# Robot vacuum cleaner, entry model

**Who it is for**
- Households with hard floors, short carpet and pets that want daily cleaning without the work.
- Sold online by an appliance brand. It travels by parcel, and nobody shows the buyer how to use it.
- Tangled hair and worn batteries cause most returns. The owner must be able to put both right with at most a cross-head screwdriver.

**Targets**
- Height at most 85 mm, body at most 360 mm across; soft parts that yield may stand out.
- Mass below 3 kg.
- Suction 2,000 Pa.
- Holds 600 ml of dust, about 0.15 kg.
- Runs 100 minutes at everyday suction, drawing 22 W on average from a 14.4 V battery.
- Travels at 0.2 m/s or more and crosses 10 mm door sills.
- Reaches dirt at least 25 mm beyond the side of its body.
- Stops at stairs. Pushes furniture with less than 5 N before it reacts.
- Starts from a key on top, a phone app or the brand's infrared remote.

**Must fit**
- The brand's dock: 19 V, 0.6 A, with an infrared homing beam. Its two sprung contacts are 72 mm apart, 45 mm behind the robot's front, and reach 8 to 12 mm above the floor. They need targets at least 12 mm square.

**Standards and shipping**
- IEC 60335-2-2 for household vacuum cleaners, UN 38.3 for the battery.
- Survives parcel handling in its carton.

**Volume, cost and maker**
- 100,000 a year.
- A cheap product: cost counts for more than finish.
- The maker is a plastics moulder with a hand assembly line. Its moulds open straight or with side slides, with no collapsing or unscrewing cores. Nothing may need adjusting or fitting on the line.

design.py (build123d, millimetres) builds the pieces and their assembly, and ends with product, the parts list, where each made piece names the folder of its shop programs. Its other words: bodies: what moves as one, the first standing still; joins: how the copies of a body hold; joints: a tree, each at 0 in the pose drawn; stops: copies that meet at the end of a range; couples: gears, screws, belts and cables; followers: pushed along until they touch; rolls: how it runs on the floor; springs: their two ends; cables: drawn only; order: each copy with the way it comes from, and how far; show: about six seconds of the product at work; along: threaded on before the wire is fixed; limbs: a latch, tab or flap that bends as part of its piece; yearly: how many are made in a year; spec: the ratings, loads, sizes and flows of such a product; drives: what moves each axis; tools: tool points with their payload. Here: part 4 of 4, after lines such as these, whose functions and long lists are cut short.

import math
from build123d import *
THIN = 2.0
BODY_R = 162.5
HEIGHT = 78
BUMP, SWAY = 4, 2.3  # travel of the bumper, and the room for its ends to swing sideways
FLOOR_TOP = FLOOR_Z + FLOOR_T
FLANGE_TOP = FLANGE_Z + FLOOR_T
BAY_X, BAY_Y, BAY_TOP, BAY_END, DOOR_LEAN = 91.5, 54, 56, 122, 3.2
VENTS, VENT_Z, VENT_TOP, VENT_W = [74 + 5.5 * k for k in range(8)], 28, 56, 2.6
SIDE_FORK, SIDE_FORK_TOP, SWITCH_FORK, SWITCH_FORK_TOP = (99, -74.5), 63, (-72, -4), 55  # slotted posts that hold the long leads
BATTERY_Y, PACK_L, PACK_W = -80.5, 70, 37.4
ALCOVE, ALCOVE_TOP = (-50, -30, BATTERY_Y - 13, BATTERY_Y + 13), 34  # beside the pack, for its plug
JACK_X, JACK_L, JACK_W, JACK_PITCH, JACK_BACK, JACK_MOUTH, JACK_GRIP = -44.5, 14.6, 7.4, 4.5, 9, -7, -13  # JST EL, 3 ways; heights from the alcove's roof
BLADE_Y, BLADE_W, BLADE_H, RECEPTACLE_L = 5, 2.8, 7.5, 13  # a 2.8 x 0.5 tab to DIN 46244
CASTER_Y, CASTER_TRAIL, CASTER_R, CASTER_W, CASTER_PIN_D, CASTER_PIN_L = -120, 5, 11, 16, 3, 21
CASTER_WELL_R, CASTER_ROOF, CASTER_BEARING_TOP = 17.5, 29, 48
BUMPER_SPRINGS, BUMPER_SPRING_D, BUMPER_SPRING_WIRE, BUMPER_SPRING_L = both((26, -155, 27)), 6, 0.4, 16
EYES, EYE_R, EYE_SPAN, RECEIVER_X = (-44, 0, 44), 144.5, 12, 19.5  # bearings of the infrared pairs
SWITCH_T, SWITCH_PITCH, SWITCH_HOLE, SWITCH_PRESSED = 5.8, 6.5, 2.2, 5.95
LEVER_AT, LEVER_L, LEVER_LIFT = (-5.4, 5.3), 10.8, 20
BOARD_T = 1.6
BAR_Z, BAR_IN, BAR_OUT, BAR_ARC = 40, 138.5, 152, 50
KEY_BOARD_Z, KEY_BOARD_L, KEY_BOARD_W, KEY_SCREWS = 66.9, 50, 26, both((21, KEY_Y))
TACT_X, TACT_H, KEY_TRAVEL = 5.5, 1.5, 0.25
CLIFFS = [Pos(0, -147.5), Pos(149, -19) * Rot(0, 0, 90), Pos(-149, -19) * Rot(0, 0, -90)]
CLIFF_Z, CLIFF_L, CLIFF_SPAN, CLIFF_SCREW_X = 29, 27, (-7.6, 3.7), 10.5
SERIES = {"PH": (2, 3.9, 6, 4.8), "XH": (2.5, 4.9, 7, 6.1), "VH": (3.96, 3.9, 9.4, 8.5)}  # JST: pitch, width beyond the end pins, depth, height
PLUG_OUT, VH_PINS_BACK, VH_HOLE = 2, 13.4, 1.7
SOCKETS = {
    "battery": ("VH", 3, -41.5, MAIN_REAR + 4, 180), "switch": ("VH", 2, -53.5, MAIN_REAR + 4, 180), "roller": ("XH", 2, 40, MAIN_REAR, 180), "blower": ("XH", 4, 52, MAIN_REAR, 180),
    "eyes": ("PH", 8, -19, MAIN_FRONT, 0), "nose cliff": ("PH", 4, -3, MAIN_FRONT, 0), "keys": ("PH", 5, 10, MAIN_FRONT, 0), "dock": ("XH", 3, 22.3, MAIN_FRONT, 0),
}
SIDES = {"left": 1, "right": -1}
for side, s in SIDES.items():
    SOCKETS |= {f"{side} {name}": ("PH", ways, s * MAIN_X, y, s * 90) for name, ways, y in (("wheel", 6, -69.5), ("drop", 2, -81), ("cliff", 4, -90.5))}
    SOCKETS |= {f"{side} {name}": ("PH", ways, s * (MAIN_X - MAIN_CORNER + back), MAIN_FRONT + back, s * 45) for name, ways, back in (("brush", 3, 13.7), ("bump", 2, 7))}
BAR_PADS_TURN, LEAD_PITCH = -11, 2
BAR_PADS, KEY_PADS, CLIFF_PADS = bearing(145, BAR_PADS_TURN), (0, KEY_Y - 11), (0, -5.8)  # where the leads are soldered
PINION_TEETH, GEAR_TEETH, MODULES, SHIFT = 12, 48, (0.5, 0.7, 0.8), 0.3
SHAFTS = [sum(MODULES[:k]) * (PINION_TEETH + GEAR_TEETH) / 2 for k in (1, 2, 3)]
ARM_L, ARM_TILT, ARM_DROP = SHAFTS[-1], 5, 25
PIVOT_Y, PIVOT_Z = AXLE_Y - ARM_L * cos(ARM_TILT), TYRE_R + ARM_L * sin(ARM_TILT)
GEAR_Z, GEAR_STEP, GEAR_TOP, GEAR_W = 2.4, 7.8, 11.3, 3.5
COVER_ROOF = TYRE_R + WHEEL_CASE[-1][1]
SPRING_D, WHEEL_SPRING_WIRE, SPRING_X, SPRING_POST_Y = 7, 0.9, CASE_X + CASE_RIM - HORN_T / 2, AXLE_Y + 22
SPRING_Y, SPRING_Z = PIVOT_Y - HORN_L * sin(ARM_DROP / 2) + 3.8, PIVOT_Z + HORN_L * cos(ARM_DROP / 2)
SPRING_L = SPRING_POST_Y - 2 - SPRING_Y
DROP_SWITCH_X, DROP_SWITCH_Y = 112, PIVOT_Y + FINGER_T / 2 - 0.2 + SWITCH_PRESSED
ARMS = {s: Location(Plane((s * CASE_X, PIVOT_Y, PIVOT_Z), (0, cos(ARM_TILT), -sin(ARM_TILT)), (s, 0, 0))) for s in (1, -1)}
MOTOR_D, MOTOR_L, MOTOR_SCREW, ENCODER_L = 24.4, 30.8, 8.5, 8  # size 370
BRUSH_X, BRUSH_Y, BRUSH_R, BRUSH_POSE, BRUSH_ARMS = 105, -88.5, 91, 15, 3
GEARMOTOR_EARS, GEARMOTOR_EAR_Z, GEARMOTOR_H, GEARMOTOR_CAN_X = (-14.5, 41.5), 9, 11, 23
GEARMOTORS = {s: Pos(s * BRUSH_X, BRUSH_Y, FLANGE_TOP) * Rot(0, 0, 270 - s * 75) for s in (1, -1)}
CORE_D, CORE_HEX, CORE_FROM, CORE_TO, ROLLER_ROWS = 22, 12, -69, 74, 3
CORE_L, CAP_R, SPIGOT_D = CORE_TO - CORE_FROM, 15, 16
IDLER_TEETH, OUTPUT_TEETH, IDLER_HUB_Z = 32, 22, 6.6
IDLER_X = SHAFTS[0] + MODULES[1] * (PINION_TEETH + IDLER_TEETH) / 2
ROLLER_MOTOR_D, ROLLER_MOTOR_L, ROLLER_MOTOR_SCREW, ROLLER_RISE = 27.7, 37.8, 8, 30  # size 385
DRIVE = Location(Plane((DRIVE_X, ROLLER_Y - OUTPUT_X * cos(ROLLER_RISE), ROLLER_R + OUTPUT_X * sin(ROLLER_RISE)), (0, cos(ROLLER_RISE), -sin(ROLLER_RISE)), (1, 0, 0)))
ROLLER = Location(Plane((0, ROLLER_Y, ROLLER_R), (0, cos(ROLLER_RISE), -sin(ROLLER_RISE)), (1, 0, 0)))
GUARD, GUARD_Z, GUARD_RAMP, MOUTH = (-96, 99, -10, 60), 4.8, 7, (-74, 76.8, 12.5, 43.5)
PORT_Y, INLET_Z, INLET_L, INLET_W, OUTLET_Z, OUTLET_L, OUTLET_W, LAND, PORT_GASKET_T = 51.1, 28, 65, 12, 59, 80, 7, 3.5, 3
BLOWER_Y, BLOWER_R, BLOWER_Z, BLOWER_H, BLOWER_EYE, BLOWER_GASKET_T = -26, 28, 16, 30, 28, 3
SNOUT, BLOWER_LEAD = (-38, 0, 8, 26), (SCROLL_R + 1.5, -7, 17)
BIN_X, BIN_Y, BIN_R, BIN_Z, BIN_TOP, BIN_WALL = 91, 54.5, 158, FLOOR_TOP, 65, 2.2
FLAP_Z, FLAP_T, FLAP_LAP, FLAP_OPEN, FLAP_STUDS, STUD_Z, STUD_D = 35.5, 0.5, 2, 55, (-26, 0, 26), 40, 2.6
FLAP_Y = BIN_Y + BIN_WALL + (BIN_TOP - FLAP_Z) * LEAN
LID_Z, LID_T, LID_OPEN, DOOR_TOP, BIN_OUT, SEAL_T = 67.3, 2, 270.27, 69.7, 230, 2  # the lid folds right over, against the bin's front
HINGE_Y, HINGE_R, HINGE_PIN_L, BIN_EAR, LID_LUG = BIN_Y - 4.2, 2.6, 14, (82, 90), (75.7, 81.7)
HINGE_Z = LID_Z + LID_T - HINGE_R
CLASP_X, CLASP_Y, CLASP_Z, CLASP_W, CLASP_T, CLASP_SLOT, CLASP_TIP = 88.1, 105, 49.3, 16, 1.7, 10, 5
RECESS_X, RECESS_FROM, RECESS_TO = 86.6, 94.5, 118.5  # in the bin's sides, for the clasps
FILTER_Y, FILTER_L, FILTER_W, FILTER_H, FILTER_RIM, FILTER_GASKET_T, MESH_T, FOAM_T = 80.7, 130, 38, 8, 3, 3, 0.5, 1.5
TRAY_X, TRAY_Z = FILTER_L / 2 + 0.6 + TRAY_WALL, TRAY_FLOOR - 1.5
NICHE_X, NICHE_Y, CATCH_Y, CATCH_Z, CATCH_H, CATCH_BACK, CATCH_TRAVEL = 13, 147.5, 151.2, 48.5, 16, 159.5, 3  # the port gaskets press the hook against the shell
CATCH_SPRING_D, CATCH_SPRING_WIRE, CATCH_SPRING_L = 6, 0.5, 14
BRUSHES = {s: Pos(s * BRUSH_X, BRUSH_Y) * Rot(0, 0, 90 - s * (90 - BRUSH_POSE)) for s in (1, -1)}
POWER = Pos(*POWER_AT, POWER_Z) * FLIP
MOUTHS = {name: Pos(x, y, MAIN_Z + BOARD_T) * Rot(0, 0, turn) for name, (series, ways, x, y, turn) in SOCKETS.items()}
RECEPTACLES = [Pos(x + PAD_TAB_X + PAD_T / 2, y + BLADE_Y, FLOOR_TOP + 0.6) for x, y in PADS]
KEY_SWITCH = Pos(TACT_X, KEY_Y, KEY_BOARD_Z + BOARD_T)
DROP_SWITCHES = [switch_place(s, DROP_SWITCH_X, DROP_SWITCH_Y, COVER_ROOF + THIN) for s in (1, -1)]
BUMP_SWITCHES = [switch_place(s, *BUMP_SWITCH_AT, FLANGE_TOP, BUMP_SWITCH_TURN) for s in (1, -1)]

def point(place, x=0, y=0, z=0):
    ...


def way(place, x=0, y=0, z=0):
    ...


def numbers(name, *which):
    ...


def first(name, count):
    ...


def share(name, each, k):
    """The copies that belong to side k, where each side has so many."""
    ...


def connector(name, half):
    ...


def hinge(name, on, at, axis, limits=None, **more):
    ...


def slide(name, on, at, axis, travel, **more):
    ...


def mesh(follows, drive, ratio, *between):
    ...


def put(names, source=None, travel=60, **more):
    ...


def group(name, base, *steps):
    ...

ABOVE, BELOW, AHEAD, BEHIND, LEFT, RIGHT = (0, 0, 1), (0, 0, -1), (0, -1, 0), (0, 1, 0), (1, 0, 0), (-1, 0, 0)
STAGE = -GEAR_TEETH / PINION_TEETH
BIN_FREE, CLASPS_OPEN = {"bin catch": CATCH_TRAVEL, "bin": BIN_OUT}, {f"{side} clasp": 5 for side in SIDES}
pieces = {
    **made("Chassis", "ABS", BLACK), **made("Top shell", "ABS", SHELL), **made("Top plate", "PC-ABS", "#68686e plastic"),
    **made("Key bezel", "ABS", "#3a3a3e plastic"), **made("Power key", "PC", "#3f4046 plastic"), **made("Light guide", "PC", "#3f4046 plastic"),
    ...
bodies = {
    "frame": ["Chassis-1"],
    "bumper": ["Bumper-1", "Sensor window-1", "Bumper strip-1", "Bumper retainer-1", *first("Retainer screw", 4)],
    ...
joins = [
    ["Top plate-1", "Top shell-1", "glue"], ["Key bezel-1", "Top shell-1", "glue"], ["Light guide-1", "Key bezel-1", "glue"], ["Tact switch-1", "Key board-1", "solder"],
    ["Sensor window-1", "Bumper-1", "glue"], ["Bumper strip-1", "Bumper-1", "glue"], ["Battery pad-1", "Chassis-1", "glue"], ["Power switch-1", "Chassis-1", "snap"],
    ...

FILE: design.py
joints = [
    slide("bumper", "frame", (0, -BODY_R, BUMPER_SPRINGS[0][2]), BEHIND, BUMP),  # it also swings 1 degree, so that the switch on the side that is hit trips first
    slide("power key", "frame", point(KEY_SWITCH), BELOW, KEY_TRAVEL),
    hinge("power switch", "frame", point(POWER, z=1), BEHIND, [0, 14]),
    hinge("caster swivel", "frame", (0, CASTER_Y, CASTER_ROOF), ABOVE),
    hinge("caster wheel", "caster swivel", (0, CASTER_Y + CASTER_TRAIL, CASTER_R), LEFT),
    hinge("roller brush", "frame", point(ROLLER), LEFT),
    hinge("roller idler", "frame", point(DRIVE, IDLER_X, z=GEAR_STEP), LEFT),
    hinge("roller first gear", "frame", point(DRIVE, SHAFTS[0], z=GEAR_STEP), LEFT),
    hinge("roller rotor", "frame", point(DRIVE), LEFT),
    hinge("blower", "frame", (0, BLOWER_Y, BLOWER_Z + 10), ABOVE),
    slide("bin", "frame", (0, BIN_Y, BIN_Z), BEHIND, BIN_OUT, comes_out=True, after={"bin catch": CATCH_TRAVEL}),
    slide("bin catch", "bin", (0, CATCH_Y, CATCH_Z), BELOW, CATCH_TRAVEL),
    hinge("bin lid", "bin", (0, HINGE_Y, HINGE_Z), LEFT, [0, LID_OPEN], lifted=True, holds_by=["Bin lid-1", "Dust bin-1"], after=BIN_FREE | CLASPS_OPEN),  # only the bin is lifted, in the hand
]
limbs = [
    {"name": f"{side} clasp", "of": "Bin lid-1", "box": [[min(s * RECESS_X, s * BAY_X), RECESS_FROM, CLASP_Z - CLASP_TIP - 1], [max(s * RECESS_X, s * BAY_X), RECESS_TO, LID_Z - 0.1]],
     "at": [s * (CLASP_X + CLASP_T / 2), CLASP_Y, LID_Z], "axis": [0, -s, 0], "range": [0, CLASPS_OPEN[f"{side} clasp"]], "after": BIN_FREE} for side, s in SIDES.items()
] + [{"name": "inlet flap", "of": "Inlet flap-1", "box": [[-INLET_L, FLAP_Y - 1, BIN_Z], [INLET_L, FLAP_Y + 1, FLAP_Z]], "at": [0, FLAP_Y + FLAP_T / 2, FLAP_Z], "axis": list(LEFT), "range": [0, FLAP_OPEN]}]
# The teeth and pins in all three gear cases get a synthetic grease for plastic gears (PAO with PTFE, NLGI 2), 0.5 g a case, before the lids go on
couples = [
    mesh("roller idler", "roller brush", -OUTPUT_TEETH / IDLER_TEETH, "Idler gear-1", "Roller gear-1"),
    mesh("roller first gear", "roller idler", -IDLER_TEETH / PINION_TEETH, "First gear-3", "Idler gear-1"),
    mesh("roller rotor", "roller first gear", STAGE, "Roller pinion-1", "First gear-3"),
]
drives = [
    {"joint": "roller brush", "by": ["Roller motor-1", "Roller motor shaft-1"], "rated": 0.045, "peak": 0.19, "speed": 6600},
    {"joint": "blower", "by": ["Blower-1", "Blower impeller-1"], "rated": 0.006, "peak": 0.012, "speed": 108000},
]
stops = [
    {"joint": "bumper", "at": 0, "between": ["Bumper retainer-1", "Chassis-1"]}, {"joint": "bumper", "at": BUMP, "between": ["Bumper retainer-1", "Chassis-1"]},
    {"joint": "bin catch", "at": 0, "between": ["Bin catch-1", "Bin fascia-1"]}, {"joint": "bin catch", "at": CATCH_TRAVEL, "between": ["Bin catch-1", "Bin fascia-1"]},
    {"joint": "bin lid", "at": LID_OPEN, "between": ["Bin lid-1", "Dust bin-1"]},
]
springs = [{"copy": "Catch spring-1", "from": ["bin", [0, CATCH_Y, BIN_Z + BIN_WALL]], "to": ["bin catch", [0, CATCH_Y, BIN_Z + BIN_WALL + CATCH_SPRING_L]]}]
followers, arm_steps, brush_steps = [], [], []

for k, (side, s) in enumerate(SIDES.items(), 1):
    arm, case, cover, out, back = ARMS[s], f"{side.title()} gear case-1", f"{side.title()} wheel cover-1", (s, 0, 0), (-s, 0, 0)
    one = lambda name: f"{name}-{k}"
    tufts, pins, bushes, motor = share("Bristle tuft", BRUSH_ARMS, k), share("Gear pin", 2, k), share("Axle bush", 2, k), [one("Wheel motor"), one("Wheel encoder")]
    bodies |= {
        f"{side} suspension": [case, one("Gear case lid"), *motor, *pins, *bushes, *share("Gear case screw", 3, k), *share("Wheel motor screw", 2, k)],
        f"{side} wheel": [one("Tyre"), one("Wheel hub"), one("Wheel hub screw"), one("Wheel axle"), one("Axle gear")],
        f"{side} second gear": [one("Second gear")],
        f"{side} first gear": [one("First gear")],
        f"{side} rotor": [one("Wheel motor shaft"), one("Wheel pinion")],
        f"{side} side brush": [one("Side gearmotor shaft"), one("Felt washer"), one("Side brush hub"), one("Side brush screw"), *tufts],
        f"{side} bump switch": [one("Microswitch lever")],
        f"{side} drop switch": [f"Microswitch lever-{k + 2}"],
    }
    joins += [
        [one("Wheel pinion"), one("Wheel motor shaft"), "press"], [one("Axle gear"), one("Wheel axle"), "press"], [one("Tyre"), one("Wheel hub"), "press"],
        *[[pin, case, "press"] for pin in pins], [bushes[0], case, "press"], [bushes[1], one("Gear case lid"), "press"],
        *[[tuft, one("Side brush hub"), "overmould"] for tuft in tufts],
    ]
    joints += [
        hinge(f"{side} suspension", "frame", point(arm), RIGHT, [0, ARM_DROP], lifted=True),
        hinge(f"{side} wheel", f"{side} suspension", point(arm, ARM_L), LEFT),
        hinge(f"{side} second gear", f"{side} suspension", point(arm, SHAFTS[1], z=GEAR_STEP), LEFT),
        hinge(f"{side} first gear", f"{side} suspension", point(arm, SHAFTS[0], z=GEAR_STEP), LEFT),
        hinge(f"{side} rotor", f"{side} suspension", point(arm), LEFT),
        hinge(f"{side} side brush", "frame", point(BRUSHES[s], z=FLANGE_TOP), (0, 0, -s)),
        *[hinge(f"{side} {name} switch", "frame", point(place, *LEVER_AT, SWITCH_T / 2), way(place, z=-1), [0, LEVER_LIFT - 2]) for name, place in (("bump", BUMP_SWITCHES[k - 1]), ("drop", DROP_SWITCHES[k - 1]))],
    ]
    couples += [
        mesh(f"{side} second gear", f"{side} wheel", STAGE, one("Second gear"), one("Axle gear")),
        mesh(f"{side} first gear", f"{side} second gear", STAGE, one("First gear"), one("Second gear")),
        mesh(f"{side} rotor", f"{side} first gear", STAGE, one("Wheel pinion"), one("First gear")),
    ]
    drives += [
        {"joint": f"{side} wheel", "by": [one("Wheel motor"), one("Wheel motor shaft")], "rated": 0.18, "peak": 0.7, "speed": 450},
        {"joint": f"{side} side brush", "by": [one("Side gearmotor"), one("Side gearmotor shaft")], "rated": 0.03, "peak": 0.09, "speed": 960},
    ]
    stops += [{"joint": f"{side} suspension", "at": at, "between": [case, cover]} for at in (0, ARM_DROP)]
    followers += [
        {"joint": f"{side} bump switch", "between": [one("Microswitch lever"), "Bumper-1"], "toward": -1},
        {"joint": f"{side} drop switch", "between": [f"Microswitch lever-{k + 2}", case], "toward": -1},
    ]
    x, y, z = BUMPER_SPRINGS[k - 1]
    springs += [
        {"copy": one("Bumper spring"), "from": ["bumper", [x, y, z]], "to": ["frame", [x, y + BUMPER_SPRING_L, z]]},
        {"copy": one("Wheel spring"), "from": [f"{side} suspension", [s * SPRING_X, SPRING_Y, SPRING_Z]], "to": ["frame", [s * SPRING_X, SPRING_Y + SPRING_L, SPRING_Z]]},
    ]
    arm_steps += [
        group(f"{side} lid", one("Gear case lid"), put(bushes[1], back, 20)),
        group(f"{side} tyre", one("Wheel hub"), put(one("Tyre"), out, 25)),
        group(f"{side} arm", case, put(bushes[0], back, 30), put([*motor, one("Wheel motor shaft")], back), put(share("Wheel motor screw", 2, k), out, 25), put(one("Wheel pinion"), out, 25),
              put(pins, out, 25), put(one("Wheel axle"), out, 40), put(one("Axle gear"), out, 25), put(one("First gear"), out, 25), put(one("Second gear"), out, 25),
              put(f"@{side} lid", out, 25), put(share("Gear case screw", 3, k), out, 20), put(f"@{side} tyre", back, 50), put(one("Wheel hub screw"), back, 25)),
        put(f"@{side} arm", ABOVE, 80), put(cover, ABOVE), put(numbers("Wheel cover screw", k, k + 2, k + 4), ABOVE, 40),
        put([f"Microswitch-{k + 2}", f"Microswitch lever-{k + 2}"], ABOVE, 20), put(f"Switch screw-{k + 2}", ABOVE, 20), put(one("Wheel spring"), ABOVE, 20),
    ]
    brush_steps += [
        group(f"{side} brush", one("Side brush hub"), put(tufts, in_place="poured")),  # the hub is moulded over the tufts
        put(one("Felt washer"), BELOW, 25), put(f"@{side} brush", BELOW, 25), put(one("Side brush screw"), BELOW, 20),
    ]

order = [
    put("Chassis-1"), put(first("Charging pad", 2), BELOW, 20), put(first("Pad receptacle", 2), ABOVE, 30), put(["Power switch-1", "Power rocker-1"], BELOW, 35),
    put(first("Cliff lens", 6), ABOVE, 40), put(first("Cliff board", 3), ABOVE, 40), put(first("Cliff screw", 6), ABOVE, 40),
    *[put([f"Microswitch-{k}", f"Microswitch lever-{k}"], ABOVE, 40) for k in (1, 2)], put(first("Switch screw", 2), ABOVE, 40),
    group("caster", "Caster fork-1", put("Caster stem-1", BELOW, 50), put("Caster ring-1", ABOVE, 10), put("Caster roller-1", BELOW, 25), put("Caster pin-1", LEFT, 30)),
    put("@caster", BELOW, 50),
    *[put([f"Side gearmotor-{k}", f"Side gearmotor shaft-{k}"], ABOVE) for k in (1, 2)], put(first("Gearmotor screw", 4), ABOVE, 40),
    *arm_steps,
    group("roller lid", "Roller case lid-1", put("Axle bush-5", RIGHT, 20)),
    group("roller drive", "Roller case-1", put("Roller felt-1", LEFT, 25), put("Roller gear bush-1", LEFT, 25), put(["Roller motor-1", "Roller motor shaft-1"], RIGHT, 25), put(first("Roller motor screw", 2), LEFT, 25), put("Roller pinion-1", LEFT, 25),
          put(numbers("Gear pin", 5, 6), LEFT, 25), put("First gear-3", LEFT, 25), put("Roller gear-1", LEFT, 25), put("Idler gear-1", LEFT, 25), put("@roller lid", LEFT, 25), put(first("Roller case screw", 3), LEFT, 20)),
    group("roller unit", "Roller housing-1", put("@roller drive", LEFT, 60), put(numbers("Roller case screw", 4, 5), LEFT, 25), put("Inlet gasket-1", BEHIND, 15)),
    put("@roller unit", ABOVE), put(first("Housing screw", 4), BELOW, 20),
    put("Blower cradle-1", ABOVE), put(["Blower-1", "Blower impeller-1"], ABOVE),
    group("duct", "Duct-1", put("Duct lid-1", ABOVE, 20), put("Blower gasket-1", BELOW, 20), put("Outlet gasket-1", BEHIND, 15)), put("@duct", ABOVE, 30), put(first("Duct screw", 4), ABOVE, 30),
    put("Battery pad-1", BELOW), put("Battery socket-1", BELOW, 40),
    group("main board", "Main board-1", put([connector(name, "socket") for name in SOCKETS], ABOVE, 15)),
    group("sensor bar", "Sensor board-1", put(first("Eye hood", len(EYES)), ABOVE, 15)),
    put("@sensor bar", ABOVE, 40), put("@main board", ABOVE, 30), put(first("Board screw", 6), ABOVE, 40),
    *[put(connector(name, "plug"), way(mouth, y=-1), 10) for name, mouth in MOUTHS.items() if name != "keys"],
    group("filter", "HEPA filter-1", put("Filter gasket-1", ABOVE, 15)),
    group("tray", "Filter tray-1", put("Filter mesh-1", ABOVE, 30), put("Filter foam-1", ABOVE, 30), put("@filter", ABOVE, 30)),
    group("lid", "Bin lid-1", put("Lid gasket-1", BELOW, 30), put("Plenum gasket-1", AHEAD, 15), put("@tray", BELOW, 30)),
    group("bin", "Dust bin-1", put("Catch spring-1", ABOVE), put("Bin catch-1", ABOVE), put("Bin fascia-1", BEHIND, 40),
          put("Inlet flap-1", path=[[0, 10, 0], [0, 0, 50]]), put("@lid", ABOVE, 40), put("Hinge pin-1", LEFT, 20), put("Hinge pin-2", RIGHT, 20)),
    put("@bin", BEHIND, BIN_OUT),
    group("key board", "Key board-1", put(["Tact switch-1", "Tact plunger-1"], ABOVE, 10)),
    group("top", "Top shell-1", put("Top plate-1", ABOVE, 15), put("Key bezel-1", ABOVE, 15), put("Light guide-1", BELOW), put("Power key-1", BELOW), put("@key board", BELOW), put(first("Key board screw", 2), BELOW)),
    put(connector("keys", "plug"), way(MOUTHS["keys"], y=-1), 10),  # on its service loop, with the top held above the chassis
    put("@top", ABOVE, 70), put(first("Shell screw", 8), BELOW, 50),
    put(first("Bumper spring", 2), AHEAD, 30),
    group("bumper", "Bumper-1", put("Sensor window-1", AHEAD, 170), put("Bumper strip-1", AHEAD, 170)),
    put("@bumper", AHEAD, 170), put("Bumper retainer-1", BELOW, 25), put(first("Retainer screw", 4), BELOW, 25),
    group("bearing block", "Bearing block-1", put("Roller bush-1", LEFT, 15)),
    group("roller", "Roller core-1", put("Roller drive cap-1", LEFT, 20), put(first("Roller blade", ROLLER_ROWS) + first("Bristle row", ROLLER_ROWS), RIGHT, CORE_L + 5),
          put("Roller idle cap-1", RIGHT, 20), put("Roller pin-1", RIGHT, 25), put("@bearing block", RIGHT, 20)),
    put("@roller", path=[[-5, 0, 0], [0, 0, -50]]),
    group("guard", "Roller guard-1", put("Scraper-1", BELOW, 10)), put("@guard", BELOW, 30),
    *brush_steps,
    put("Battery-1", BELOW), put("Battery plug-1", BELOW, 30), put("Battery cover-1", BELOW, 20), put(first("Battery cover screw", 2), BELOW, 20),
]


def lead(d, colour, socket, pin, *route, end, heading, on="frame"):
    """A lead from a plug (so many pitches off its middle) through the route's points to a terminal."""
    series = SERIES[SOCKETS[socket][0]]
    points = [Vector(p) for p in (point(MOUTHS[socket], pin * series[0], -PLUG_OUT, series[3] / 2), *route, end)]
    between = [((b - a).normalized() + (c - b).normalized()).normalized() for a, b, c in zip(points, points[1:], points[2:])]
    headings, carriers = [way(MOUTHS[socket], y=-1), *between, heading], ["frame"] * (len(points) - 1) + [on]
    return {"d": d, "finish": f"{colour} plastic", "through": [[body, [round(v, 2) for v in p], [round(v, 2) for v in h]] for body, p, h in zip(carriers, points, headings)]}


def shifted(route, x=0, y=0, z=0, side=1):
    return [(side * (p[0] + x), p[1] + y, p[2] + z) for p in route]


# Rails
#   VM, 14.4 V (12 to 16.8), 1.5 A at low suction, 2.8 A at full and 7.4 A with every motor at its peak: from the battery through 10 A plugs and 18 AWG wire,
#     an 8 A fuse and the 10 A power switch, which cuts every drive, on the dock too.
#   3.3 V, 0.4 A: from VM by an AP63203; it feeds controller, Wi-Fi, Hall sensors and the infrared lamps.
#   Dock, 19 V, 0.6 A: from the two charging pads through a diode to a CN3704 charger, which needs no controller. It feeds the battery's side of the switch:
#     a trickle into a flat pack, then 0.5 A, then 16.8 V until the current has fallen; it stops when the pack's thermistor is hot or cold.
# Drives; the brushed motors get 12 V by PWM
#   Wheel motors, 0.3 A and 1.5 A at most: a DRV8870 each; two wires of the "wheel" plug, whose other four go to the encoder.
#   Roller motor, 0.5 A, 0.8 A at its rating and 2.8 A stalled: an AO3400A with a shunt; "roller".
#   Side gearmotors, 0.1 A and 0.4 A stalled: an AO3400A each, over one shunt that finds a tangled brush; "brush".
#     Both have the red wire on their plus terminal; the left plug takes it to VM and the right plug to the switched pin, so the brushes turn opposite ways.
#   Blower, 1.4 A: its own driver on VM, with a speed input and a tachometer line; "blower".
# Inputs of the controller
#   Bumper and wheel-drop switches: "bump", "drop". Cliff boards: "cliff". Obstacle eyes and receiver: "eyes". Key and lamps: "keys".
SUPPLY_WIRE, POWER_WIRE, WIRE, SIGNAL_WIRE, POLES = 2, 1.5, 1.1, 0.9, ((0.5, "black"), (-0.5, "red"))
COLOURS = ("red", "yellow", "white", "black", "blue", "green", "orange", "brown")


def loom(d, socket, spread, *route, ends, heading, on="frame"):
    """Wires that run side by side, each so far beside the last, from a plug's pins to a row of terminals."""
    middle, first_pin = (len(ends) - 1) / 2, (1 - SOCKETS[socket][1]) / 2
    return [lead(d, COLOURS[k], socket, first_pin + k, *[Vector(p) + Vector(spread) * (k - middle) for p in route], end=end, heading=heading, on=on) for k, end in enumerate(ends)]


def row(place, count, pitch=LEAD_PITCH):
    return [point(place, pitch * (k - (count - 1) / 2)) for k in range(count)]


cables = [
    *loom(SIGNAL_WIRE, "eyes", (1.9, 0, 0), (-20, -142, 56), (-24.5, -143, 49), ends=row(Pos(*BAR_PADS, BAR_Z + BOARD_T) * Rot(0, 0, BAR_PADS_TURN), 8), heading=BELOW),
    *loom(SIGNAL_WIRE, "nose cliff", (1.6, 0, 0), (-3, -141, 55), (-3, -137, 50), (-4, -132, 44), (-3, -133, 37.5), (-1, -138, 35.5), ends=row(CLIFFS[0] * Pos(0, -CLIFF_PADS[1], CLIFF_Z + BOARD_T), 4), heading=BELOW),
    *loom(SIGNAL_WIRE, "keys", (1.2, 0, 0.6), (11, -142, 61), (13, -140, 64.4), (12, -131, 64.6), (3, -123, 63), (-18, -124, 62.5), (-34, -120, 62.5), (-40, -108, 62.5), (-34, -97, 62.5), (-23, -99, 62.5),
          (-18, -110, 61.5), (-8, -113, 60.5), (-1, -105, 59.8), (0, -94, 61), ends=row(Pos(*KEY_PADS, KEY_BOARD_Z), 4), heading=ABOVE),  # a service loop lies on the main board
    *loom(WIRE, "blower", (-0.9, 0.9, 0), (52, -43, 56), (52, -40, 47), (47.5, -36, 37), (40.5, -33, 32.5), ends=row(Pos(0, BLOWER_Y, BLOWER_Z) * Pos(BLOWER_LEAD) * Rot(0, 0, 90), 4, 1.4), heading=RIGHT),
]
for pin, colour in ((1, "red"), (0, "white"), (-1, "black")):
    x, y, d = SOCKETS["battery"][2] - pin * SERIES["VH"][0], BATTERY_Y + pin * JACK_PITCH, SUPPLY_WIRE if pin else WIRE
    cables += [
        lead(d, colour, "battery", pin, (x - 1, -38, 58.5), (x - 3, -36, 52.5), (x - 5, -42, 48.5), (x - 4.5, -58, 50.5), (JACK_X - 2.2 * pin, y + 7, 50.5), end=(JACK_X, y, ALCOVE_TOP + JACK_BACK), heading=BELOW),
        {"d": d, "finish": f"{colour} plastic", "through": [["frame", [JACK_X, y, ALCOVE_TOP + JACK_GRIP], list(BELOW)], ["frame", [-PACK_L / 2, y, FLOOR_TOP + 1.5], list(LEFT)]]},
    ]
for (pin, colour), receptacle in zip(POLES, RECEPTACLES):
    up, tab = 2 * pin, point(POWER, 3.5 + 7 * pin, z=-20)
    through = [(SWITCH_FORK[0], SWITCH_FORK[1] + y, SWITCH_FORK_TOP - 5 + 1.1 * up) for y in (-7, 0, 7)]
    cables += [
        lead(SUPPLY_WIRE, "red", "switch", pin, (-55 - 2 * up, -33, 59 + up), *through, (-88, 34, 48 + 1.1 * up), (-98.8, 53, 48 + 1.1 * up), (tab[0] + 0.5, 61.5, 45 + up), end=tab, heading=BELOW),
        lead(WIRE, colour, "dock", pin - 0.5, (21 + 2.5 * pin, -141.3, 55), (21 + 2.5 * pin, -137.5, 49), *([(32, -124, 44), (42, -115.5, 36)] if pin > 0 else [(10, -130, 47), (-14, -124, 45), (-26, -115.5, 36)]),
             end=point(receptacle, z=RECEPTACLE_L), heading=BELOW),
        lead(POWER_WIRE, colour, "roller", pin, *([(36, -40, 57), (32, -31, 52)] if pin > 0 else [(38, -41, 55), (35.5, -33, 45), (33.5, -20, 41)]),
             end=point(DRIVE, -up * ROLLER_MOTOR_D / 3, z=-ROLLER_MOTOR_L - 4.5), heading=(0.5, 0.8, -0.3)),
    ]
for k, (side, s) in enumerate(SIDES.items()):
    arm, on = ARMS[s], f"{side} suspension"
    through = lambda z: [(SIDE_FORK[0] + x, SIDE_FORK[1], z) for x in (-5, 0, 5)]
    cables += [
        *loom(WIRE, f"{side} wheel", (0, 0.9 * s, -0.9 * s), *shifted([(79, -68, 57), (79, -62, 50), (74.5, -54, 43), (75.5, PIVOT_Y - 1.5, PIVOT_Z + 0.5)], side=s),
              ends=row(arm * Pos(0, 0, -MOTOR_L - ENCODER_L) * Rot(0, 0, -45), 6, 1.5), heading=(s, 0, 0), on=on),
        *loom(SIGNAL_WIRE, f"{side} cliff", (0, 0, 1), *shifted([(82, -87, 59.5), *through(60), (120, -63.5, 60), (133.3, -60.8, 60), (138, -57.2, 60), (138.8, -49, 60), (140.6, -32, 59.5), (143, -22, 45)], side=s),
              ends=row(CLIFFS[k + 1] * Pos(0, -CLIFF_PADS[1], CLIFF_Z + BOARD_T), 4), heading=BELOW),
    ]
    for pin, colour in POLES:
        up = 2 * pin
        terminal = point(BUMP_SWITCHES[k], -2.54 - 5.08 * pin, -3.8)[:2] + [FLANGE_TOP + SWITCH_T - 2.3]
        cables += [
            lead(WIRE, colour, f"{side} brush", s * up, *shifted([(57, -127, 57), (70, -123, 54), (76, -110, 55), (76, -101 - 2 * s * up, 55)], z=s * up * 0.7, side=s),
                 end=point(GEARMOTORS[s], GEARMOTOR_CAN_X + 7, 3 * up, GEARMOTOR_H + 15), heading=BELOW),
            lead(SIGNAL_WIRE, colour, f"{side} drop", s * pin, *shifted([(80, -78, 60), (92, -56, 61), (98, -31, 61), (DROP_SWITCH_X - 3 - 5 * pin, DROP_SWITCH_Y + 15.5, 61)], z=up * 0.7, side=s),
                 end=(s * (DROP_SWITCH_X + 2.54 - 5.08 * pin), DROP_SWITCH_Y + 5, COVER_ROOF + THIN + SWITCH_T / 2), heading=AHEAD),
            lead(SIGNAL_WIRE, colour, f"{side} bump", s * pin, *shifted([(49, -133, 59), (61, -129, 59), (75, -119, 58.5), (82, -100, 57), (85, -82, 56), *through(56), (116, -72.5, 51), (abs(terminal[0]) - 1, terminal[1] - 0.5, 37)], z=up * 0.5, side=s),
                 end=terminal, heading=BELOW),
        ]

product = {
    "name": "Robot vacuum cleaner",
    "yearly": 100000,
    "pieces": pieces, "bodies": bodies, "joins": joins, "joints": joints, "couples": couples, "drives": drives, "stops": stops,
    "limbs": limbs, "followers": followers, "springs": springs, "cables": cables, "order": order,
    "rolls": {"along": list(AHEAD), "wheels": [["left wheel", "Tyre-1"], ["right wheel", "Tyre-2"], ["caster wheel", "Caster roller-1"]]},
    "tools": [{"on": "Dust bin-1", "at": [0, 105, BIN_Z + BIN_WALL], "payload_kg": 0.15}],
    "show": [
        {"move": {"power key": KEY_TRAVEL}, "seconds": 0.3}, {"move": {"power key": 0}, "seconds": 0.2},
        {"move": {"roll": 400, "left side brush": 1440, "right side brush": 1440, "roller brush": 3600, "blower": 14400, "inlet flap": FLAP_OPEN}, "seconds": 2, "steady": True},
        {"move": {"bumper": BUMP}, "seconds": 0.3},
        {"move": {"roll": 200, "bumper": 0, "caster swivel": 180, "left side brush": 2160, "right side brush": 2160, "roller brush": 5400, "blower": 21600}, "seconds": 1.2},
        {"move": {"left suspension": ARM_DROP, "right suspension": ARM_DROP, "inlet flap": 0}, "seconds": 0.4}, {"move": {"left suspension": 0, "right suspension": 0}, "seconds": 0.4},
        {"move": {"bin catch": CATCH_TRAVEL}, "seconds": 0.3}, {"move": {"bin": BIN_OUT}, "seconds": 1}, {"move": CLASPS_OPEN, "seconds": 0.2}, {"move": {"bin lid": 140}, "seconds": 0.8},
    ],
    "spec": {
        "size": [None, None, HEIGHT],
        "grams": 2600,
        "volts": 14.4, "watts": 22, "run_hours": 1.67,
        "flows": [  # from the mouth to the filters, and from the filters to the vents
            {"of": "air", "bar": 0.02, "in": [0, MOUTH[2] + 2, GUARD_Z + 1], "out": [0, FILTER_Y, TRAY_Z - 5], "open": {"inlet flap": FLAP_OPEN}, "bore": 6},
            {"of": "air", "bar": 0.02, "in": [0, FILTER_Y, OUTLET_Z], "out": [-131, VENTS[3], VENT_Z + 14], "bore": 2},
        ],
    },
}
